Network operators join switches in buildings up to 10 km apart over a pair of single-mode fibres. They need a gigabit SFP fibre transceiver module that plugs into a running switch. A technician must be able to take out the two fibre plugs, free the module with one finger and pull it out without tools. The modules on either side leave no room for fingers beside it. With the module locked in, each fibre plug must still latch and unlatch freely.

The metal cage grounds the shell, on both sides, and carries off the heat; no air passes through. The host reads the module's identity electrically.

The maker assembles small electronic modules. It has no cleanroom for aligning optics, and nothing in a closed module may be adjusted by hand.

| Item | Target or limit |
|---|---|
| Volume | 500,000 a year |
| Link | 1.25 Gb/s each way, 10 km |
| Supply | 3.3 V, under 1 W; at most 30 mA extra on plugging in |
| Case temperature | 0 to 70 °C |
| Cage (INF-8074) | 14 × 8.95 mm inside; module 13.3–13.8 × 8.4–8.7 mm |
| Module in cage | stop to rear 47.5 ± 0.2 mm; underside open for last 10.4 mm |
| Latch boss | shoulder 45 mm from rear; at most 0.65 mm high |
| Card edge | 20 pads, 9.2 × 1.0 mm, 3.2 mm inside rear, 2.25 mm above underside |
| LC ports (IEC 61754-20) | 4.6–4.8 mm square, 6.25 mm apart; fibre stub 9.9 ± 0.1 mm behind catch |
| LC plug latch | 6.5 mm over the axis, 2.5 mm in front of the catch |
| In front of cage | at most 11 mm long, 14 mm wide, 14 mm high |
| Mass | at most 25 g |
| Latch holds | 90 N |
| Extraction pull | 12.5 N |
| Finger force to start release | 2 to 6 N |

# The design

**What the standards leave open**

The cage, card edge and LC plugs fix most outside sizes. My freedom lies in how the shell is built, how the latch releases, and where the handle goes. Three loads matter: 90 N on the latch shoulder, 12.5 N on the handle, and the plug springs pushing on the optics. I measure y from the rear end and z from the top face towards the latch side.

**Ten kilometres of fibre**

This reach calls for a 1310 nm laser on single-mode fibre. I order a transmitter that launches at least -9.5 dBm and a receiver that works down to -19 dBm. That gives 9.5 dB. Ten kilometres at 0.4 dB/km takes 4 dB, which leaves 5.5 dB for connectors and ageing. Both units are bought aligned in LC barrels, since we have no cleanroom.

**A zinc tray and a spring-steel skin**

A solid zinc block of the in-cage size would weigh 13.5 × 8.5 × 47.5 mm × 6.7 g/cm³ = 37 g, over the limit by itself. The body is therefore an open tray with a 1.7 mm floor, and a separate cover closes it.

A cast lid is the obvious alternative. At 0.8 mm thick it would leave 1.45 mm over the board, and it would need separate springs for grounding and for the latch. A 0.15 mm cover of 301 spring steel leaves 2.1 mm and makes those springs itself: three fingers on each side, two lances that lock it to the body, and a tongue that returns the latch. The fingers span about 14.3 mm free, so the 14 mm cage presses on both sides of a centred module.

A plastic body would trap the heat. In zinc, carrying the whole 0.7 W for 20 mm along the tray's 24 mm² section costs 0.7 × 0.020 / (113 × 24e-6) = 5 K.

**Holding 90 N, then letting go**

The boss sits on a rocking lever of die-cast zinc. Its pins turn at y 49.6, z 8.75, and the shoulder stands between z 8.5 and 8.95, or 9.15 on the highest boss that the tolerances allow. Even if the cage bears only on that boss's top edge, the pull has a 0.4 mm arm: 36 N·mm towards opening. Friction at the shoulder resists with 0.15 × 90 N × 4.6 mm = 62 N·mm.

The pull passes through two 1.6 mm pins into two stop blocks, which also meet the cage's mouth. Each pin carries 45 N about 0.7 mm from its root, some 80 MPa. The lever's 0.85 × 6.4 mm tail is worse off, because on the highest boss the load runs about 1.05 mm above its middle. Bending and tension together give about 140 MPa averaged over the width, and more at the boss's foot.

**A handle that is also the release**

The 14 mm width limit and the neighbouring modules rule out pinching the nose, so a press tab alone would leave nothing to pull. A wire bail does both jobs. A crank in its axle, with 1.3 mm of throw, lifts the lever's front as the bail swings through 90 degrees. The lever rocks about 13.5 degrees, and the boss sinks 0.6 mm below the cover. The crank ends 10 degrees past its highest point against a rib, so the bail stays open as a handle.

The wire is hard-drawn 301, 0.8 mm thick. When the open bail is pulled, each arm runs 6.8 mm from the line of pull. 6.25 N × 6.8 mm = 42.5 N·mm gives about 850 MPa. A 0.7 mm wire would see about 1,260 MPa, and this wire begins to set at roughly 1,200.

**Keeping the grip out of the plugs' way**

The natural place for the grip is across the nose's face, but the plug latches stand 6.5 mm over the axis there, 2.35 mm beyond the module's top face. A 1.8 mm grip outside them would make the nose 10.4 + 2.35 + 1.8 = 14.55 mm high, over the limit. So the wire turns back along the nose's top and the grip lies 6.4 mm behind the face, where the latches are still low. I estimate 0.45 mm of clearance. The fibres have to come out before the bail can swing.

The grip snaps behind a small nub as the wire springs. It is PA6, moulded over the wire's flattened ends.

**Locating the optics**

Each barrel has a groove that drops over a 0.9 mm cross wall in the body. The plug's spring pushes the barrel's flange against this wall, so the solder joints do not carry the thrust. The wall also sets the fibre stub 9.9 mm behind the catch. One zinc saddle holds both collars down under a single rivet cast on the body. The rivet stands midway between the barrels, so it loads both alike.

**The board**

The board is four-layer FR4, 1.0 mm thick. Two pegs centre it and take the host connector's force, and two M1.6 × 4 screws hold it down. It is to carry the laser driver, limiting amplifier, identity memory, controller and soft-start transistor, which aren't in the model yet. Laser power is set electrically through the card edge, so nobody adjusts a closed module. Ten pads lie on each face, 0.8 mm apart. Ground pads begin 0.5 mm behind the card's edge, power pads 0.9 mm and signal pads 1.3 mm, so they make contact in that order. A soft-start transistor raises the supply at 2 V/ms; 10 µF then draws 20 mA.

**Making half a million a year**

- **Body, lever and saddle** are die cast in zinc and nickel plated. The body needs a front slide for the ports and side slides for its flanks. Its pin and axle seats open towards the latch side, so they need no slide. The ports have 0.5 degrees of draft, with the nominal size at mid-depth.
- **The cover** comes from a progressive die, and its channel is closed on forming slides. Hard strip needs inside radii of 0.6 mm at the long bends and 0.9 mm at the cross bends.
- **The bail** is bent on a wire former, with 1.2 mm inside radii.
- **Bought parts** are the transmitter, the receiver and the screws.

**Order of assembly**

1. Solder the two optical units to the board and lay the group in the body.
2. Drive the screws, place the saddle and head the rivet.
3. Lay in the bail with its grip, then the lever. Stake six lips over axle and pins.
4. Slide the cover on from the rear, with its tongue lifted on a shim, until the lances snap in.
5. Gauge the boss's height, then calibrate and test through the card edge.

**Check against the brief**

- **Volume:** not shown yet; the metal and plastic pieces we make come from moulds, dies and a wire former, but cycle times, staking and calibration included, are still to be worked out.
- **Link over 10 km:** 5.5 dB spare; to be tested.
- **Supply:** about 0.7 W and 20 mA extra at plug-in; to be tested.
- **Case temperature:** to be tested in a full cage.
- **Section and length in cage:** met, 13.5 × 8.5 mm without the sprung fingers, 47.5 mm to the stop, open for 10.4 mm.
- **Boss:** met by the sum of tolerances, shoulder at 45 mm, 0.45 mm high. I allow the lever 0.04 mm, the bail 0.04 mm and the cover 0.03 mm. The pin seats' 0.02 mm and the pins' 0.025 mm of play count twice, as the pins lie about midway between the boss and the crank that props the lever. That makes 0.04 + 0.04 + 0.03 + 2 × (0.02 + 0.025) = 0.20 mm. A boss drawn at 0.65 mm could thus reach 0.85 mm; this one stays between 0.25 and 0.65 mm, and the gauge turns back any module outside that range.
- **Card edge:** met in size, 9.2 × 1.0 mm at 3.2 and 2.25 mm, with 20 pads; their outlines are still to be compared with the drawing in INF-8074.
- **Ports:** right as drawn, 4.62 mm at the inner end to 4.76 mm at the mouth, 6.25 mm apart, stub at 9.9 mm. The inner end has 0.02 mm to spare, so plating and tolerances must still be added up, also for the stub's ± 0.1 mm.
- **Plug latches free:** estimated 0.45 mm; to be tested with plugs.
- **In front of cage:** met with the bail shut, 9.2 mm long, 13.7 mm wide, 12.5 mm high.
- **Mass:** about 20 g; to be weighed.
- **90 N on the latch:** to be tested on the highest and the lowest boss. The highest has the worst peak at its foot; the lowest bears 90 / (1.2 × 0.25) = 300 MPa on its shoulder, which is high for zinc. Both are first to be calculated against the alloy's strength, and the boss reshaped if they exceed it.
- **12.5 N pull:** met by calculation, about 850 MPa in the wire and 1.23 × 850 = 1,050 MPa inside its bends, against 1,200.
- **Finger force:** about 4 N estimated; to be tested. Arms 0.15 mm long or short would give 1.9 to 6.6 N, outside the limits at both ends. That is 4.7 N / 0.3 mm = 16 N/mm, so arms, grip and nub together are held to ±0.1 mm, for 4 ± 1.6 N; this costs a gauge check on the bails with their grips. The 4 N is a guess, so the force is to be measured at both ends of that range.

Two weak spots remain. If the open bail is pressed on past its stop, 10 N at the grip puts 5 N × 9.8 mm on each arm, 975 MPa, and the wire sets at 10 to 12 N. This stays open: either the wire gets thicker and the catch is recalculated, or the buyer says how hard a hand may press there, which I have yet to ask. The cover's tongue is also short: with a rigid root, 1.7 mm of bend at its end would give 1.5 × 193,000 × 0.15 × 1.7 / 7² = 1,500 MPa on release. The roof behind it bends too and lowers this, but full-hard 301 yields at about 1,000. The stress with the roof's share must be worked out before release, and the tongue lengthened if it would set; then repeated opening must be tested.

design.py (build123d, millimetres) builds the pieces and their assembly, and ends with product, the parts list, where each made piece names the folder of its shop programs. Its other words: bodies: what moves as one, the first standing still; joins: how the copies of a body hold; joints: a tree, each at 0 in the pose drawn; holds_by: the pair that keeps a setting, or hand, or load; flexible: thin and springy; stops: copies that meet at the end of a range; followers: pushed along until they touch; order: each copy with the way it comes from, and how far; show: about six seconds of the product at work; stands: false if it is held, hung or bolted down; mounted: what a wall, door or bench holds; set: formed after fitting; part_of: the larger machine; limbs: a latch, tab or flap that bends as part of its piece; yearly: how many are made in a year; spec: the ratings, loads, sizes and flows of such a product; turn: leaves its place by turning; tools: tool points with their payload.

FILE: design.py
"""Gigabit SFP transceiver, lying on its top: y runs from the electrical end to the nose, z from its top to its underside."""
from math import cos, radians, sin, tan

from build123d import *


# Faces to the cage and its connector: SFP, INF-8074 and SFF-8432
WIDTH, HEIGHT = 13.5, 8.5
STOP_Y, SHOULDER_Y, OPEN_Y = 47.5, 45, 10.4
CARD_Y, CARD_W, CARD_T, CARD_DEPTH, CARD_BEVEL = 3.2, 9.2, 1, 2.25, 0.3
BOSS_H = 0.45  # the limit is 0.65, and the tolerances of lever, seats, bail and cover add up to 0.2

# Faces to the plug: LC duplex, IEC 61754-20
PORT, PORT_R, PORT_X, AXIS_Z = 4.69, 0.35, 6.25 / 2, 4.15
CATCH_Y, WINDOW_Y = 53.35, 49.5
EARS_W, EARS_Z, KEY_W, KEY_Z = 4.6, 0.7, 2.5, 0.6  # channels over the port for the latch's ears and its root
STUB_Y, FERRULE_D = CATCH_Y - 9.9, 1.25

# Room at a face that locates, beside a cast face, and where a stamped or bent end passes one
FIT, PLAY, GAP = 0.05, 0.15, 0.25

# Cover
T, SLIT = 0.15, 0.25
BEND_R, CROSS_R = 4 * T, 6 * T  # of the long bends and the cross bends; hard strip cracks at tighter ones
SIDE_X, ROOF_Z, DECK_Z = (WIDTH - T) / 2, HEIGHT - T / 2, HEIGHT - T - PLAY
SIDE_STEPS = [(0.1, 5.4), (2.2, 7.5)]  # (y where it begins, its height)
RELIEF_Y, LIP_W, LIP_Z, NOTCH_Z = 11.5, 11.7, 7.3, 7.5
HOLE_Y, HOLE_D = 12.4, 1.5
WINDOW_BAR, WINDOW_STEM, WINDOW_R = (2.4, 44.4, 45.6), (1.8, 43.1, 45.5), 0.5  # (width, from, to)
TONGUE_W, TONGUE_Z, STEP_Y, CORNER_R = 5.1, 10.4 - T / 2, (48.05, 49.25), 0.5
WING_W, WING_Y, TIP_W, TIP_Y = 11, (51.4, 53.8), 5.9, 54.9
PRELOAD, TOE_IN = 5, 2  # degrees by which the tongue and the side walls are bent further than they sit
FINGER_Y, KNEE_Y, CREST_Y, FINGER_RISE, FINGER_W, FINGER_ZS = 41.7, 44.2, 46.7, 0.4, 1.8, (1.3, 3.35, 5.4)
LANCE_Y, LANCE_Z, LANCE_SET = (19, 26), (1.6, 2.8), 0.55
HEM_X, HEM_Z = 5.1, 0.9

# Board
BOARD_Z = HEIGHT - CARD_DEPTH - CARD_T
BOARD_W, BOARD_STEP_Y, BOARD_END_Y, BOARD_R = 12.4, 12.8, 33.2, 0.5
SCREW_YS, SCREW_D, SCREW_L, SCREW_HOLE_D = (15, 29), 1.6, 4, 1.8
PEG_X, PEG_Y, PEG_D = 5.7, SCREW_YS[0], 1.2  # two pegs in notches centre the card and bear the connector's force
LEAD_Y, LEAD_PITCH, LEAD_D, LEAD_R, LEAD_HOLE_D = 31.3, 1.4, 0.45, 0.7, 0.7
CONTACTS = "GSSGPPGSSG", "GSSSSSSSGG"  # ground, power and signal pads on the faces to the module's top and underside, from the transmitter's side
CONTACT_YS = {"G": 0.5, "P": 0.9, "S": 1.3}  # where each kind begins behind the card's edge: ground meets the host first
CONTACT_PITCH, CONTACT_W, CONTACT_T, BARE_L = 0.8, 0.6, 0.035, 5  # the laminate is bare between the pads

# Latch: the bail's crank lifts the lever's front, which sinks the boss; it ends past centre, so the bail stays open
PIVOT_Y, PIVOT_Z = 49.6, 8.75
PIN_D, PIN_SPAN, PIN_END_D, PIN_END_SPAN = 1.6, 9, 1, 12.6  # the root bears the pull, the end lies under a staked lip
WIRE_D, WIRE_R, AXLE_Y, ARM_X, ARM_Y = 0.8, 1.6, 53, 6.45, 56.3
AXLE_Z = DECK_Z + WIRE_D / 2
THROW, CRANK_REST, CRANK_X, SWING = 1.3, 10, (1.85, 2.85), 90
GRIP_Y, GRIP_Z = 49.5, -1.2  # shut, the grip lies far back on the nose, where the LC plugs' latches are still low
GRIP_L, GRIP_W, GRIP_H, GRIP_R, JOINT_GAP = 9.4, 2.4, 1.8, 0.8, 0.6
FLAT_L, FLAT_W, FLAT_T, FLAT_RUN = 1.5, 1.96 * WIRE_D, 0.4 * WIRE_D, 1.2 * WIRE_D  # the wire's ends are flattened to key the grip
LEVER_W, LEVER_BACK, LEVER_TOP_Z, TOE_W = 6.4, (49.3, 9.85), 10.15, 5.4
TAIL_TIP_W, TAIL_Y, TAIL_Z = 2.6, (43.1, 44.4), (7.35, DECK_Z)
KNUCKLE, CAM_Y, CAM_SLOPE, TOE_Y = (51.1, 9.2), 52.7, 12, 54.5  # the cam face falls from CAM_Y to the round toe, on which the tongue lies
CAM_Z = AXLE_Z + (THROW * sin(radians(CRANK_REST + CAM_SLOPE)) + WIRE_D / 2) / cos(radians(CAM_SLOPE)) + (AXLE_Y - CAM_Y) * tan(radians(CAM_SLOPE))
HEEL_Z = CAM_Z - (TOE_Y - CAM_Y) * tan(radians(CAM_SLOPE))
TOE_R = (TONGUE_Z - T / 2 - HEEL_Z) / (1 + 1 / cos(radians(CAM_SLOPE)))
TOE_Z = TONGUE_Z - T / 2 - TOE_R
BOSS_W, BOSS_TOP_W, BOSS_TIP_W, RAMP_Y = 1.45, 1.15, 0.45, (43.25, 44.2)  # its leaning sides find the cover's window

# Catch of the shut bail: the wire springs, and the grip snaps behind a nub on the nose
LANE_Y, LANE_Z = 48.1, GRIP_Z + GRIP_H / 2 + PLAY  # from here forward the nose's top is lower, and the grip swings over it
NUB_W, NUB_Z, NUB_END_Y, NUB_SLOPE = 1.6, -0.95, 53.3, 50

# Body
DRAFT, PORT_DRAFT, LEAN, CAST_R, EDGE_R = 1, 0.5, 0.1, 0.3, 0.2  # LEAN: the draft of posts and ledges, in mm
BODY_W, RIM_Z, FLOOR_Z, RIM_T, WELL_W, BAY_W = WIDTH - 2 * (T + PLAY), 3, 1.7, 1, 10, 9.5
GROOVE_X, GROOVE_Z, RAIL_R, CORNER_BEVEL = (4.75, 5.5), 1.1, BEND_R - PLAY, 0.35
POST_Y, POST_BEVEL_Z = OPEN_Y + T, 6.7
LEDGE_Y, FRONT_LEDGE_Y = (12.5, 16), (30.6, 32.6)
PAD_L, PAD_Z = 1.9, (3.2, 5)  # on the ledges' flanks, where the cover's side walls press
SCREW_POST_D, THREAD_DEPTH, TAP_DRILL_D, DRILL_DEPTH = 3.4, 3.55, 1.25, 4.1
BLOCK_Y, WALL_Y, SEAT_D, HOLLOW_D, RECESS_W, TAIL_ROOM_Z = 39.8, (43.1, 44), 3.1, 5.9, 5, 5.5
SADDLE_Y, SADDLE_X, SADDLE_Z = (BLOCK_Y, 42.7), 5.4, 7.2  # the optics retainer
RIVET_Y, RIVET_D, HEAD_D, HEAD_H = sum(SADDLE_Y) / 2, 1.8, 2.9, 0.9  # one cast rivet in its middle presses it on both collars alike
NOSE_W, NOSE_Y = 13.6, ARM_Y - WIRE_D / 2
NOSE_Z, NOSE_CHAMFER, TOP_CHAMFER, CHANNEL_Y, CHANNEL_Z = -0.6, 1.3, 1, (49.4, 50.4, 51), 7.1
CHANNEL_X, STOP_CREST, STOP_TOP_Z = LEVER_W / 2 + PLAY, (47.9, 10.15), 10
SEAT_Y, SEAT_Z = (PIVOT_Y - PIN_D / 2, PIVOT_Y + PIN_D / 2 + 2 * FIT), PIVOT_Z - (PIN_D + FIT) / 2
CHEEK_X, CHEEK_Y = 5.6, PIVOT_Y - PIN_END_D / 2 - FIT
BEARING_X, BEARING_FOOT_Z, BEARING_CREST_Y, BEARING_Z = 4.95, 8.95, 51.2, 10.05
SLOT_Y = AXLE_Y - (WIRE_D + PLAY) / 2, AXLE_Y + (WIRE_D + PLAY) / 2
RIB_W, RIB_CREST_Y, RIB_LEAN = 3.6, 51.4, CRANK_REST + SWING - 90  # stop of the open bail: the whole crank lies on its face
RIB_Y = AXLE_Y - WIRE_D / 2 * (1 / cos(radians(RIB_LEAN)) - tan(radians(RIB_LEAN)))

# Lips staked over the lever's pins and the bail's axle: (x, y of the wall, overhang, z under the lip, z of the wall's top)
STAKES = [((CHEEK_X, NOSE_W / 2), CHEEK_Y, 0.6, PIVOT_Z + (PIN_END_D + FIT) / 2, STOP_TOP_Z),
          *[((CHANNEL_X + 0.4, BEARING_X), wall, overhang, DECK_Z + WIRE_D + FIT, BEARING_Z) for wall, overhang in zip(SLOT_Y, (0.4, -0.4))]]

# Middle lines of the cover's strip
HALF_CHANNEL = [(SIDE_X, ROOF_Z), (SIDE_X, T / 2), (HEM_X, T / 2), (HEM_X, HEM_Z)]
LIP = [(RELIEF_Y, ROOF_Z), (OPEN_Y + T / 2, ROOF_Z), (OPEN_Y + T / 2, LIP_Z)]
TONGUE = [(STOP_Y, ROOF_Z), (STEP_Y[0], ROOF_Z), (STEP_Y[1], TONGUE_Z), (TIP_Y, TONGUE_Z)]
FINGER = [(FINGER_Y, SIDE_X), (KNEE_Y, SIDE_X), (CREST_Y, SIDE_X + FINGER_RISE), (STOP_Y - 0.05, SIDE_X + FINGER_RISE - T)]
LANCE = [(LANCE_Y[1], SIDE_X), (LANCE_Y[1] - SLIT, SIDE_X), (LANCE_Y[0], SIDE_X - LANCE_SET)]

# Optics: (diameter, y where it ends), from the barrel's mouth to the header; the flange bears on the cross wall, and the collar is clamped
BARREL_Y, COLLAR_D = 47.35, 4
CRADLE_D, CRADLE_Z = COLLAR_D + 2 * FIT, AXIS_Z + FIT  # the collar lies on the floor of its cradle, clear of the plated flanks
RECEPTACLE = [(2.9, 44.5), (COLLAR_D, WALL_Y[1]), (3, WALL_Y[0] - 2 * FIT), (COLLAR_D, 39.6)]
TRANSMITTER = [*RECEPTACLE, (4.6, 38.5), (5, 35), (5.6, 33.8)]
RECEIVER = [*RECEPTACLE, (5.5, 35.5), (4.7, 34.4), (5.4, 33.8)]

LIFT = GRIP_H / 2 - GRIP_Z


def span(u, v, radius=0, mode=Mode.ADD):
    """A rectangle from u[0] to u[1] and from v[0] to v[1], in the open sketch."""
    size = abs(u[1] - u[0]), abs(v[1] - v[0])
    with Locations((sum(u) / 2, sum(v) / 2)):
        if radius:
            RectangleRounded(*size, radius, mode=mode)
        else:
            Rectangle(*size, mode=mode)


def across(width):
    return -width / 2, width / 2


def at_y(y):
    """The x-z plane at y; it faces the rear."""
    return Plane.XZ.offset(-y)


def strip(middle, radius=CROSS_R):
    """The section of the cover's strip along a middle line."""
    with BuildSketch() as section:
        with BuildLine():
            FilletPolyline(*middle, radius=radius + T / 2)
        trace(line_width=T)
    return section.sketch


def flank_y(z):
    """Where the nub's holding face, just clear of the grip's round edge, lies at a height."""
    round_y, round_z = GRIP_Y + GRIP_W / 2 - GRIP_R, GRIP_Z + GRIP_H / 2 - GRIP_R
    return round_y + (GRIP_R + FIT) / sin(radians(NUB_SLOPE)) + (round_z - z) / tan(radians(NUB_SLOPE))


def stop_block():
    """Meets the cage's mouth and bears the lever's pin; its cheek lies beside the pin's end."""
    with BuildPart() as block:
        with BuildSketch(Plane.YZ.offset(CHANNEL_X)):
            Polygon((STOP_Y, DECK_Z), (SEAT_Y[0], DECK_Z), (SEAT_Y[0], STOP_TOP_Z), STOP_CREST, align=None)
        extrude(amount=NOSE_W / 2 - CHANNEL_X)
        fillet(block.faces().sort_by(Axis.Y)[0].edges().sort_by(Axis.Z)[1:], EDGE_R)
        with BuildSketch(Plane.YZ.offset(CHEEK_X)):
            span((SEAT_Y[0], CHEEK_Y), (SEAT_Z, STOP_TOP_Z))
        extrude(amount=NOSE_W / 2 - CHEEK_X)
    return block.part


def port():
    """The room for one LC plug, whose middle has the standard's size, and the channel in which its ears pass under the catches."""
    mouth = PORT + (NOSE_Y - STOP_Y) * tan(radians(PORT_DRAFT))
    with BuildPart() as room:
        with BuildSketch(at_y(NOSE_Y)):
            with Locations((PORT_X, AXIS_Z)):
                RectangleRounded(mouth, mouth, PORT_R)
        extrude(amount=NOSE_Y - STOP_Y, taper=PORT_DRAFT)
        with BuildSketch(at_y(NOSE_Y)):
            with Locations((PORT_X, 0)):
                span(across(EARS_W), (EARS_Z, AXIS_Z), EDGE_R)
        extrude(amount=NOSE_Y - CATCH_Y + 0.1, taper=PORT_DRAFT)
    return room.part


def casting():
    with BuildPart() as body:
        # tray with rear posts, board ledges and the block behind the nose; one half, mirrored below
        with BuildSketch(Plane.YZ) as side:
            Polygon((0, 0), (STOP_Y, 0), (STOP_Y, DECK_Z), (BLOCK_Y + LEAN, DECK_Z), (BLOCK_Y, AXIS_Z), (BLOCK_Y, RIM_Z),
                    (FRONT_LEDGE_Y[1] + LEAN, RIM_Z), (FRONT_LEDGE_Y[1], BOARD_Z), (FRONT_LEDGE_Y[0], BOARD_Z), (FRONT_LEDGE_Y[0] - LEAN, RIM_Z),
                    (LEDGE_Y[1] + LEAN, RIM_Z), (LEDGE_Y[1], BOARD_Z), (LEDGE_Y[0], BOARD_Z), (LEDGE_Y[0] - LEAN, DECK_Z),
                    (RELIEF_Y, DECK_Z), (POST_Y + LEAN, POST_BEVEL_Z), (POST_Y, RIM_Z), (0, RIM_Z), align=None)
            fillet(side.vertices().group_by(Axis.X)[0].sort_by(Axis.Y)[-1], EDGE_R)
        extrude(amount=BODY_W / 2)
        # groove and rail for the cover's hooked edge, bevel under its upper bend
        with BuildSketch(Plane.XZ):
            span(GROOVE_X, (0, GROOVE_Z))
            span((GROOVE_X[1], BODY_W / 2), (0, T))
            with Locations((BODY_W / 2, DECK_Z)):
                RegularPolygon(CORNER_BEVEL, 4)
        extrude(amount=-STOP_Y, mode=Mode.SUBTRACT)
        fillet([e for e in body.edges().filter_by(Axis.Y) if abs(e.center().Z - T) < 0.01], RAIL_R)
        # well for the host's connector, bay under the board, hollow for the optics
        with BuildSketch(Plane.XY.offset(RIM_Z)):
            span(across(WELL_W), (RIM_T, POST_Y), CAST_R)
        extrude(amount=FLOOR_Z - RIM_Z, taper=DRAFT, mode=Mode.SUBTRACT)
        with BuildSketch(at_y(BLOCK_Y)) as bay:
            Polygon((0, FLOOR_Z), (BAY_W / 2 - LEAN, FLOOR_Z), (BAY_W / 2 + LEAN, DECK_Z), (0, DECK_Z), align=None)
            fillet(bay.vertices().group_by(Axis.Y)[0].sort_by(Axis.X)[-1], CAST_R)
        extrude(amount=BLOCK_Y - OPEN_Y + 1, mode=Mode.SUBTRACT)
        with BuildSketch(at_y(BLOCK_Y)):
            with Locations((PORT_X, AXIS_Z)):
                Circle(HOLLOW_D / 2)
        extrude(amount=BLOCK_Y - BOARD_END_Y, mode=Mode.SUBTRACT)
        # notch for the cover's lance, pads for its side wall, peg for the board
        with BuildSketch(Plane.YZ.offset(BODY_W / 2)):
            span((LANCE_Y[0] - 2 * FIT, LANCE_Y[1]), (LANCE_Z[0] - GAP, RIM_Z))
        extrude(amount=-LANCE_SET, mode=Mode.SUBTRACT)
        with BuildSketch(Plane.XY.offset(PAD_Z[0])):
            with Locations(*[(BODY_W / 2, sum(ledge) / 2) for ledge in (LEDGE_Y, FRONT_LEDGE_Y)]):
                Trapezoid(PAD_L, PLAY, 20, rotation=-90, align=(Align.CENTER, Align.MIN))
        extrude(amount=PAD_Z[1] - PAD_Z[0])
        with Locations((PEG_X, PEG_Y, BOARD_Z)):
            Cylinder(PEG_D / 2, CARD_T, align=(Align.CENTER, Align.CENTER, Align.MIN))
        chamfer(body.edges().filter_by(GeomType.CIRCLE).sort_by_distance((PEG_X, PEG_Y, DECK_Z))[0], EDGE_R)
        # nose
        with BuildSketch(Plane.YZ) as nose:
            span((STOP_Y, NOSE_Y), (NOSE_Z, DECK_Z))
            for corner, size in ((NOSE_Z, TOP_CHAMFER), (DECK_Z, NOSE_CHAMFER)):
                chamfer(nose.vertices().sort_by_distance((NOSE_Y, corner, 0))[0], size)
            Polygon((LANE_Y, NOSE_Z), (NOSE_Y, NOSE_Z), (NOSE_Y, LANE_Z), (LANE_Y + LEAN, LANE_Z), align=None, mode=Mode.SUBTRACT)
        extrude(amount=NOSE_W / 2)
        # LC port, with the window and the key slot that leave its two catches
        add(port(), mode=Mode.SUBTRACT)
        depth = AXIS_Z - PORT / 2 - NOSE_Z
        with BuildSketch(Plane.XY.offset(NOSE_Z)):
            with Locations((PORT_X, 0)):
                span(across(EARS_W), (WINDOW_Y, CATCH_Y + depth * tan(radians(DRAFT))))
                span(across(KEY_W), (CATCH_Y, NOSE_Y + 1))
        extrude(amount=depth + 0.5, taper=DRAFT, mode=Mode.SUBTRACT)
        with BuildSketch(Plane.XY.offset(NOSE_Z)):
            with Locations((PORT_X, 0)):
                span(across(KEY_W), (STOP_Y, WINDOW_Y + 1))
        extrude(amount=depth + 0.5, mode=Mode.SUBTRACT)
        # recess for the barrel, into which the key slot runs on
        with BuildSketch(at_y(STOP_Y)) as recess:
            with Locations((PORT_X, DECK_Z)):
                Trapezoid(RECESS_W, DECK_Z - FLOOR_Z, 90 - DRAFT, rotation=180, align=(Align.CENTER, Align.MIN))
            fillet(recess.vertices().group_by(Axis.Y)[0], CAST_R)
        extrude(amount=STOP_Y - WALL_Y[1], mode=Mode.SUBTRACT)
        with BuildSketch(Plane.XY.offset(FLOOR_Z)):
            with Locations((PORT_X, 0)):
                span(across(KEY_W), (WALL_Y[1], STOP_Y))
        extrude(amount=KEY_Z - FLOOR_Z, mode=Mode.SUBTRACT)
        # cross wall in the barrel's groove, cradle under its collar, room for the lever
        with BuildSketch(at_y(WALL_Y[1])):
            with Locations((0, DECK_Z)):
                Trapezoid(2 * PORT_X + RECESS_W, DECK_Z - AXIS_Z, 90 - DRAFT, rotation=180, align=(Align.CENTER, Align.MIN))
            with Locations((PORT_X, AXIS_Z)):
                Circle(SEAT_D / 2)
        extrude(amount=WALL_Y[1] - BLOCK_Y, mode=Mode.SUBTRACT)
        with BuildSketch(at_y(WALL_Y[0])):
            with Locations((PORT_X, CRADLE_Z)):
                Circle(CRADLE_D / 2)
        extrude(amount=WALL_Y[0] - BLOCK_Y, mode=Mode.SUBTRACT)
        with BuildSketch(Plane.YZ):
            Polygon((WALL_Y[1], TAIL_ROOM_Z), (CHANNEL_Y[0], TAIL_ROOM_Z), (CHANNEL_Y[0], CHANNEL_Z), (CHANNEL_Y[1], CHANNEL_Z),
                    (CHANNEL_Y[2], DECK_Z), (WALL_Y[1], DECK_Z), align=None)
        extrude(amount=CHANNEL_X, mode=Mode.SUBTRACT)
        # seat of the lever's pin between stop block and rear post; the bail turns between the two posts
        with BuildSketch(Plane.YZ.offset(CHANNEL_X)):
            span(SEAT_Y, (SEAT_Z, DECK_Z))
        extrude(amount=NOSE_W / 2, mode=Mode.SUBTRACT)
        add(stop_block())
        (behind, ahead), front = SLOT_Y, NOSE_Y - NOSE_CHAMFER
        with BuildSketch(Plane.YZ.offset(CHANNEL_X)):
            Polygon((SEAT_Y[1], DECK_Z), (behind, DECK_Z), (behind, BEARING_Z), (BEARING_CREST_Y, BEARING_Z), (SEAT_Y[1], BEARING_FOOT_Z), align=None)
            Polygon((ahead, DECK_Z), (front, DECK_Z), (front - EDGE_R, BEARING_Z), (ahead, BEARING_Z), align=None)
        extrude(amount=BEARING_X - CHANNEL_X)
        # rib that stops the crank, nub that holds the grip
        with BuildSketch(Plane.YZ):
            Polygon((CHANNEL_Y[2], DECK_Z), (RIB_Y, DECK_Z), (RIB_Y - (BEARING_Z - DECK_Z) * tan(radians(RIB_LEAN)), BEARING_Z), (RIB_CREST_Y, BEARING_Z), align=None)
        extrude(amount=RIB_W / 2)
        with BuildSketch(Plane.YZ) as nub:
            foot, crest = (flank_y(z) for z in (LANE_Z, NUB_Z))
            Polygon((foot, LANE_Z), (crest, NUB_Z), (crest + GAP, NUB_Z), (NUB_END_Y, LANE_Z), align=None)
            fillet(nub.vertices().group_by(Axis.Y)[0], EDGE_R)
        extrude(amount=NUB_W / 2)
        mirror(about=Plane.YZ)
        # posts for the screws
        with BuildSketch(Plane.XY.offset(BOARD_Z)):
            with Locations(*[(0, y) for y in SCREW_YS]):
                Circle(SCREW_POST_D / 2)
        extrude(amount=FLOOR_Z - BOARD_Z, taper=-DRAFT)
        # rivet for the retainer, long enough for its head
        with BuildSketch(Plane.XY.offset(AXIS_Z)):
            with Locations((0, RIVET_Y)):
                Circle((RIVET_D + FIT) / 2)
        extrude(amount=SADDLE_Z - AXIS_Z + HEAD_H * (HEAD_D / RIVET_D) ** 2, taper=PORT_DRAFT)
    return body.part


def tapped_casting():
    with BuildPart() as body:
        add(casting())
        with Locations(*[(0, y, BOARD_Z) for y in SCREW_YS]):
            Hole(SCREW_D / 2, THREAD_DEPTH)
            Hole(TAP_DRILL_D / 2, DRILL_DEPTH)
            with Locations((0, 0, -DRILL_DEPTH)):
                Cone(0, TAP_DRILL_D / 2, 0.3 * TAP_DRILL_D, align=(Align.CENTER, Align.CENTER, Align.MAX), mode=Mode.SUBTRACT)
    return body.part

def make_body():
    """As set: the rivet is spun into a head, and each punch takes a wall's top corner down into a lip."""
    with BuildPart() as body:
        add(tapped_casting())
        with Locations((0, RIVET_Y, SADDLE_Z)):
            Cylinder(HEAD_D / 2, HEIGHT, align=(Align.CENTER, Align.CENTER, Align.MIN), mode=Mode.SUBTRACT)
            Cylinder(HEAD_D / 2, HEAD_H, align=(Align.CENTER, Align.CENTER, Align.MIN))
        for (inner, outer), y, overhang, under, top in STAKES:
            middle = (under + top) / 2
            for x in (inner, -outer):
                with BuildSketch(Plane.YZ.offset(x)):
                    span((y - overhang, y), (middle, top + GAP))
                extrude(amount=outer - inner, mode=Mode.SUBTRACT)
                with BuildSketch(Plane.YZ.offset(x)):
                    span((y, y + overhang), (under, middle))
                extrude(amount=outer - inner)
    return body.part


def tongue_outline(end_y, shift=0):
    """Half the spring tongue's outline, (x, y, corner radius); shift is what unbending its ramp adds."""
    y0, y1 = (y + shift for y in WING_Y)
    return [(TONGUE_W / 2, STOP_Y, 0), (TONGUE_W / 2, y0, CORNER_R), (WING_W / 2, y0, CORNER_R), (WING_W / 2, y1, CORNER_R), (TIP_W / 2, y1, T), (TIP_W / 2, end_y, EDGE_R)]

def make_cover():
    (rear_y, low_z), (step_y, high_z) = SIDE_STEPS
    fingers_z = (FINGER_ZS[0] - SLIT, FINGER_ZS[-1] + FINGER_W + SLIT)
    with BuildPart() as tongue:
        with BuildSketch(Plane.YZ):
            add(strip(TONGUE))
        extrude(amount=WING_W / 2)
        with BuildSketch() as plan:
            outline = tongue_outline(TIP_Y)
            Polygon((0, STOP_Y), *[corner[:2] for corner in outline], (0, TIP_Y), align=None)
            for x, y, radius in outline[1:]:
                fillet(plan.vertices().sort_by_distance((x, y, 0))[0], radius)
        extrude(amount=2 * HEIGHT, mode=Mode.INTERSECT)
    with BuildPart() as cover:
        # channel with hooked edges; one half, mirrored below
        with BuildSketch(at_y(STOP_Y)):
            add(strip([(0, ROOF_Z), *HALF_CHANNEL], BEND_R))
        extrude(amount=STOP_Y - rear_y)
        # opening for the host's connector, stepped side, and room for fingers and lance
        with BuildSketch(Plane.YZ) as opening:
            Polygon((-1, 0), (rear_y, 0), (rear_y, low_z), (step_y, low_z), (step_y, high_z), (RELIEF_Y, high_z), (RELIEF_Y, HEIGHT), (-1, HEIGHT), align=None)
            fillet(opening.vertices().filter_by_position(Axis.Y, low_z, high_z), EDGE_R)
            span((FINGER_Y, STOP_Y), fingers_z)
            span((LANCE_Y[0] - SLIT, LANCE_Y[1]), (LANCE_Z[0] - SLIT, LANCE_Z[1] + SLIT))
        extrude(amount=WIDTH, mode=Mode.SUBTRACT)
        for z in FINGER_ZS:
            with BuildSketch(Plane.YX.offset(-z)):
                add(strip(FINGER))
            extrude(amount=-FINGER_W)
        with BuildSketch(Plane.YX.offset(-LANCE_Z[0])):
            add(strip(LANCE))
        extrude(amount=LANCE_Z[0] - LANCE_Z[1])
        with BuildSketch(Plane.YZ):
            add(strip(LIP))
        extrude(amount=LIP_W / 2)
        add(tongue.part)
        mirror(about=Plane.YZ)
        # notch in the lip, round hole, window for the boss
        with BuildSketch(at_y(OPEN_Y)):
            with Locations((0, NOTCH_Z)):
                Circle(HOLE_D / 2)
            span(across(HOLE_D), (LIP_Z, NOTCH_Z))
        extrude(amount=OPEN_Y - RELIEF_Y, mode=Mode.SUBTRACT)
        with BuildSketch(Plane.XY.offset(HEIGHT - T)):
            with Locations((0, HOLE_Y)):
                Circle(HOLE_D / 2)
            for width, *ends in (WINDOW_BAR, WINDOW_STEM):
                span(across(width), ends, WINDOW_R)
        extrude(amount=T, mode=Mode.SUBTRACT)
    return cover.part


def make_latch_lever():
    """Origin on the axis of its pins."""
    own = Location((0, -PIVOT_Y, -PIVOT_Z))
    with BuildPart() as boss:
        with BuildSketch(Plane.YZ):
            Polygon((RAMP_Y[0], TAIL_Z[1]), (SHOULDER_Y, TAIL_Z[1]), (SHOULDER_Y, HEIGHT + BOSS_H), (RAMP_Y[1], HEIGHT + BOSS_H), align=None)
        extrude(amount=BOSS_W / 2)
        with BuildSketch():
            Polygon((0, RAMP_Y[0]), (BOSS_TIP_W / 2, RAMP_Y[0]), (BOSS_W / 2, RAMP_Y[1]), (BOSS_W / 2, SHOULDER_Y), (0, SHOULDER_Y), align=None)
        extrude(amount=2 * HEIGHT, mode=Mode.INTERSECT)
        with BuildSketch(Plane.XZ):
            Polygon((0, TAIL_Z[1]), (BOSS_W / 2, TAIL_Z[1]), (BOSS_TOP_W / 2, HEIGHT + BOSS_H), (0, HEIGHT + BOSS_H), align=None)
        extrude(amount=-STOP_Y, mode=Mode.INTERSECT)
    with BuildPart() as lever:
        # tail, hub, cam face and toe; one half, mirrored below
        with BuildSketch(Plane.YZ):
            Polygon((TAIL_Y[0], TAIL_Z[0]), (PIVOT_Y, TAIL_Z[0]), KNUCKLE, (CAM_Y, CAM_Z), (TOE_Y, HEEL_Z), (TOE_Y, LEVER_TOP_Z),
                    (KNUCKLE[0], LEVER_TOP_Z), LEVER_BACK, (PIVOT_Y - 1.4, TAIL_Z[1]), (TAIL_Y[0], TAIL_Z[1]), align=None)
            with Locations((TOE_Y, TOE_Z)):
                Circle(TOE_R)
        extrude(amount=LEVER_W / 2)
        with BuildSketch():
            span(across(TAIL_TIP_W), TAIL_Y)
            span(across(LEVER_W), (TAIL_Y[1], WING_Y[1]))
            span(across(TOE_W), (WING_Y[1], NOSE_Y))
            span(across(RIB_W + 2 * PLAY), (CHANNEL_Y[2] - PLAY, CAM_Y), PLAY, Mode.SUBTRACT)  # clears the body's rib
        extrude(amount=2 * HEIGHT, mode=Mode.INTERSECT)
        for diameter, width in ((PIN_D, PIN_SPAN), (PIN_END_D, PIN_END_SPAN)):
            with BuildSketch(Plane.YZ.offset(LEVER_W / 2)):
                with Locations((PIVOT_Y, PIVOT_Z)):
                    Circle(diameter / 2)
            extrude(amount=(width - LEVER_W) / 2)
        add(boss.part)
        mirror(about=Plane.YZ)
    return Part() + own * lever.part


def bail_corners():
    """The corners of the wire's middle line about its axle, from one end in the grip round to the other."""
    crank = THROW * cos(radians(CRANK_REST)), THROW * sin(radians(CRANK_REST))
    ahead, back, down = ARM_Y - AXLE_Y, GRIP_Y - AXLE_Y, GRIP_Z - AXLE_Z
    half = [(JOINT_GAP / 2, back, down), (ARM_X, back, down), (ARM_X, ahead, down), (ARM_X, ahead, 0), (ARM_X, 0, 0), (CRANK_X[1], 0, 0), (CRANK_X[0], *crank)]
    return half + [(-x, y, z) for x, y, z in reversed(half)]


def make_bail():
    end, *corners = bail_corners()
    tip = Plane.YZ.shift_origin((0, *end[1:])).offset(end[0])
    neck = tip.offset(FLAT_L + FLAT_RUN)
    with BuildPart() as bail:
        # flattened end, leg along the nose's top, arm, axle and crank; one half, mirrored below
        with BuildSketch(tip) as flat:
            SlotOverall(FLAT_W, FLAT_T)
        extrude(amount=FLAT_L)
        with BuildSketch(tip.offset(FLAT_L)):
            add(flat.sketch_local)
        with BuildSketch(neck):
            Circle(WIRE_D / 2)
        loft()
        with BuildLine() as middle:
            FilletPolyline(neck.origin, *corners[:6], (0, *corners[5][1:]), radius=WIRE_R)
        with BuildSketch(neck):
            Circle(WIRE_D / 2)
        sweep(path=middle.wire())
        mirror(about=Plane.YZ)
    return bail.part


def make_grip():
    """Moulded over the two ends of the wire."""
    bail = make_bail()
    with BuildPart() as grip:
        with BuildSketch(Plane.YZ):
            RectangleRounded(GRIP_W, GRIP_H, GRIP_R)
        extrude(amount=GRIP_L / 2, both=True)
        with Locations((0, AXLE_Y - GRIP_Y, AXLE_Z - GRIP_Z)):
            add(bail, mode=Mode.SUBTRACT)
    return grip.part


def make_optics_retainer():
    """A saddle that bears only on the two collars; origin between the optical axes."""
    with BuildPart() as retainer:
        with BuildSketch(Plane.XZ):
            span(across(2 * SADDLE_X), (0.3 * COLLAR_D, SADDLE_Z - AXIS_Z), EDGE_R)
            with GridLocations(2 * PORT_X, 0, 2, 1):
                Circle(COLLAR_D / 2, mode=Mode.SUBTRACT)
        extrude(amount=SADDLE_Y[1] - RIVET_Y, both=True)
        Hole(RIVET_D / 2 + FIT)
    return retainer.part


def board_outline():
    """Corners of the board about the middle of its card edge."""
    step, end = BOARD_STEP_Y - CARD_Y, BOARD_END_Y - CARD_Y
    half = [(CARD_W / 2, 0), (CARD_W / 2, step), (BOARD_W / 2, step), (BOARD_W / 2, end)]
    return half + [(-x, y) for x, y in reversed(half)]


def board_plan():
    with BuildSketch() as plan:
        Polygon(*board_outline(), align=None)
        fillet(plan.vertices().group_by(Axis.Y)[1].sort_by(Axis.X)[1:3], BOARD_R)
        with Locations(*[(0, y - CARD_Y) for y in SCREW_YS]):
            Circle(SCREW_HOLE_D / 2, mode=Mode.SUBTRACT)
        with Locations(*[(x, PEG_Y - CARD_Y) for x in across(BOARD_W)]):
            SlotCenterToCenter(BOARD_W - 2 * PEG_X, PEG_D + 2 * FIT, mode=Mode.SUBTRACT)
        with Locations((-PORT_X, LEAD_Y - CARD_Y), (PORT_X, LEAD_Y - CARD_Y)), GridLocations(LEAD_PITCH, LEAD_PITCH, 2, 2):
            Circle(LEAD_HOLE_D / 2, mode=Mode.SUBTRACT)
    return plan.face()


def make_board():
    with BuildPart() as board:
        extrude(board_plan(), amount=CARD_T, dir=(0, 0, 1))
        chamfer(board.edges().filter_by(Axis.X).group_by(Axis.Y)[0], CARD_BEVEL)
        # the pads stand proud of the bare laminate, within the card's thickness
        for kinds, z in zip(CONTACTS, (0, CARD_T - CONTACT_T)):
            with BuildSketch(Plane.XY.offset(z)):
                span(across(BOARD_W), (-1, BARE_L))
                for i, kind in enumerate(kinds):
                    with Locations(((i - (len(kinds) - 1) / 2) * CONTACT_PITCH, 0)):
                        span(across(CONTACT_W), (CONTACT_YS[kind], BARE_L), mode=Mode.SUBTRACT)
            extrude(amount=CONTACT_T, mode=Mode.SUBTRACT)
    return board.part


def optical_unit(steps):
    """An LC barrel with its can and four formed leads; origin on the fibre stub's face."""
    y, funnel = BARREL_Y - STUB_Y, 0.3
    outline = [(0, 0), (FERRULE_D / 2, 0), (FERRULE_D / 2, y - funnel), (FERRULE_D / 2 + funnel, y)]
    for d, end in steps:
        outline += [(d / 2, y), (d / 2, end - STUB_Y)]
        y = end - STUB_Y
    with BuildPart() as unit:
        with BuildSketch():
            Polygon(*outline, (0, y), align=None)
        revolve(axis=Axis.Y)
        for x in across(LEAD_PITCH):
            for z in across(LEAD_PITCH):
                hole_y = LEAD_Y - STUB_Y + z
                with BuildLine() as lead:
                    FilletPolyline((x, y, z), (x, hole_y, z), (x, hole_y, BOARD_Z + CARD_T + 0.4 - AXIS_Z), radius=LEAD_R)
                with BuildSketch(Plane((x, y, z), z_dir=(0, -1, 0))):
                    Circle(LEAD_D / 2)
                sweep(path=lead.wire())
    return unit.part


def make_transmitter():
    return optical_unit(TRANSMITTER)


def make_receiver():
    return optical_unit(RECEIVER)


def make_screw():
    """Holds the board on a post."""
    with BuildPart() as screw:
        Cylinder(SCREW_D, 1.3, align=(Align.CENTER, Align.CENTER, Align.MIN))
        fillet(screw.edges().sort_by(Axis.Z)[-1], 0.6)
        Cylinder(SCREW_D / 2, SCREW_L, align=(Align.CENTER, Align.CENTER, Align.MAX))
    return screw.part


def place(x, y, z):
    return [x, y, z + LIFT]


if __name__ == "__main__":
    assembly = Compound(children=[
        Location(place(0, 0, 0)) * make_body(),  # Body-1
        Location(place(0, 0, 0)) * make_cover(),  # Cover-1
        Location(place(0, PIVOT_Y, PIVOT_Z)) * make_latch_lever(),  # Latch lever-1
        Location(place(0, AXLE_Y, AXLE_Z)) * make_bail(),  # Bail-1
        Location(place(0, GRIP_Y, GRIP_Z)) * make_grip(),  # Grip-1
        Location(place(0, RIVET_Y, AXIS_Z)) * make_optics_retainer(),  # Optics retainer-1
        Location(place(0, CARD_Y, BOARD_Z)) * make_board(),  # Board-1
        Location(place(-PORT_X, STUB_Y, AXIS_Z)) * make_transmitter(),  # Transmitter-1
        Location(place(PORT_X, STUB_Y, AXIS_Z)) * make_receiver(),  # Receiver-1
        *[Location(place(0, y, BOARD_Z + CARD_T)) * make_screw() for y in SCREW_YS],  # Screw
    ])

X, UP = [1, 0, 0], [0, 0, 1]
AXLE = place(0, AXLE_Y, AXLE_Z)
product = {
    "name": "Gigabit SFP fibre transceiver",
    "yearly": 500000,
    "part_of": "network switch",
    "stands": False,
    "mounted": ["Cover-1"],  # the host's cage guides the cover, and holds the module between boss and stop blocks
    "pieces": {
        "Body": {"folder": "body", "material": "zinc", "finish": "nickel", "set": True},
        "Cover": {"folder": "cover", "material": "stainless spring steel 301", "finish": "stainless steel", "flexible": True},
        "Latch lever": {"folder": "latch_lever", "material": "zinc", "finish": "nickel"},
        "Bail": {"folder": "bail", "material": "stainless spring steel 301", "finish": "stainless steel"},
        "Grip": {"folder": "grip", "material": "PA6", "finish": "blue plastic"},
        "Optics retainer": {"folder": "optics_retainer", "material": "zinc", "finish": "nickel"},
        "Board": {"folder": "board", "material": "FR4", "finish": "green plastic"},
        "Transmitter": {"bought": "LC transmitter optical sub-assembly, 1310 nm laser with monitor diode, TO-56, 1.25 Gb/s, 0.05 W", "material": "stainless steel 304", "finish": "stainless steel", "grams": 1.3},
        "Receiver": {"bought": "LC receiver optical sub-assembly, PIN photodiode with preamplifier, TO-46, 1.25 Gb/s, 3.3 V 0.1 W", "material": "PEI", "finish": "#c07818 plastic", "grams": 0.6},
        "Screw": {"bought": "ISO7045 M1.6x4"},
    },
    "bodies": {"frame": ["Body-1"], "lever": ["Latch lever-1"], "handle": ["Bail-1", "Grip-1"]},
    "joins": [["Cover-1", "Body-1", "snap"], ["Body-1", "Optics retainer-1", "stake"], ["Grip-1", "Bail-1", "overmould"],
              ["Transmitter-1", "Board-1", "solder"], ["Receiver-1", "Board-1", "solder"]],
    "joints": [
        {"name": "bail", "type": "hinge", "on": "frame", "moves": "handle", "at": AXLE, "axis": X, "range": [0, SWING], "holds_by": ["Grip-1", "Body-1"]},
        # the crank turns the lever 13.5 degrees, and the tongue turns it back; its tail would bottom only at 17
        {"name": "latch", "type": "hinge", "on": "frame", "moves": "lever", "at": place(0, PIVOT_Y, PIVOT_Z), "axis": X, "range": [0, 14]},
    ],
    "limbs": [{"name": "tongue", "of": "Cover-1", "box": [[-WING_W / 2 - 0.1, STOP_Y + 0.05, DECK_Z - 0.1], [WING_W / 2 + 0.1, ARM_Y, TONGUE_Z + 1]],
               "at": place(0, STOP_Y, ROOF_Z), "axis": X, "range": [0, 10]},
              {"name": "catch", "of": "Bail-1", "box": [[-WIDTH, GRIP_Y - AXLE_Y - GRIP_W, GRIP_Z - AXLE_Z - GRIP_H], [WIDTH, ARM_Y - AXLE_Y + WIRE_D, GRIP_Z - AXLE_Z + WIRE_R]],
               "with": ["Grip-1"], "at": place(0, ARM_Y, GRIP_Z + WIRE_R), "axis": X, "range": [0, 4]}],
    "followers": [{"joint": "latch", "between": ["Latch lever-1", "Bail-1"], "toward": -1},
                  {"joint": "tongue", "between": ["tongue", "Latch lever-1"], "toward": -1},
                  {"joint": "catch", "between": ["Grip-1", "Body-1"], "toward": -1}],
    "stops": [{"joint": "bail", "at": 0, "between": ["Bail-1", "Body-1"]}, {"joint": "bail", "at": SWING, "between": ["Bail-1", "Body-1"]}],
    "order": [
        {"put": ["Body-1"]},
        {"group": "optics", "steps": [{"put": ["Board-1"]}, {"put": ["Transmitter-1", "Receiver-1"], "from": [0, 0, -1], "travel": 5}]},
        {"put": ["@optics"], "from": UP, "travel": 12},
        {"put": ["Screw-1", "Screw-2"], "from": UP, "travel": 10},
        {"put": ["Optics retainer-1"], "from": UP, "travel": 8},  # the rivet is then headed
        {"group": "handle", "steps": [{"put": ["Bail-1"]}, {"put": ["Grip-1"], "from": [0, 0, -1], "travel": 3}]},
        {"put": ["@handle"], "turn": {"at": AXLE, "axis": X, "angle": 45}, "from": UP, "travel": 12},
        {"put": ["Latch lever-1"], "from": UP, "travel": 6},  # the lips are then staked
        {"put": ["Cover-1"], "from": [0, -1, 0], "travel": 58},  # a shim lifts the tongue on the way, and the roof presses the boss down until its window comes
    ],
    "show": [{"move": {"bail": SWING}, "seconds": 2}, {"move": {"bail": 0}, "seconds": 1.5}, {"move": {"bail": SWING}, "seconds": 1.5}, {"move": {"bail": 0}, "seconds": 1}],
    "spec": {
        "size": [13.7, 56.6, 12.5], "grams": 20, "volts": 3.3, "watts": 0.7,
        "mates": [["Cover-1", "SFP module"], ["Body-1", "LC adapter"]],
        "swap": {"pull": [0, 1, 0], "grip": "Grip-1", "release": "bail", "tools": False},
        "work": [{"drive": "bail", "by": "finger", "out": "latch", "travel": 13, "newtons": 10}],
        "loads": [{"on": "Latch lever-1", "newtons": 90, "way": [0, -1, 0], "at": place(0, SHOULDER_Y, HEIGHT + T)},
                  {"on": "Grip-1", "newtons": 12.5, "way": [0, 0, -1]}],
    },
}
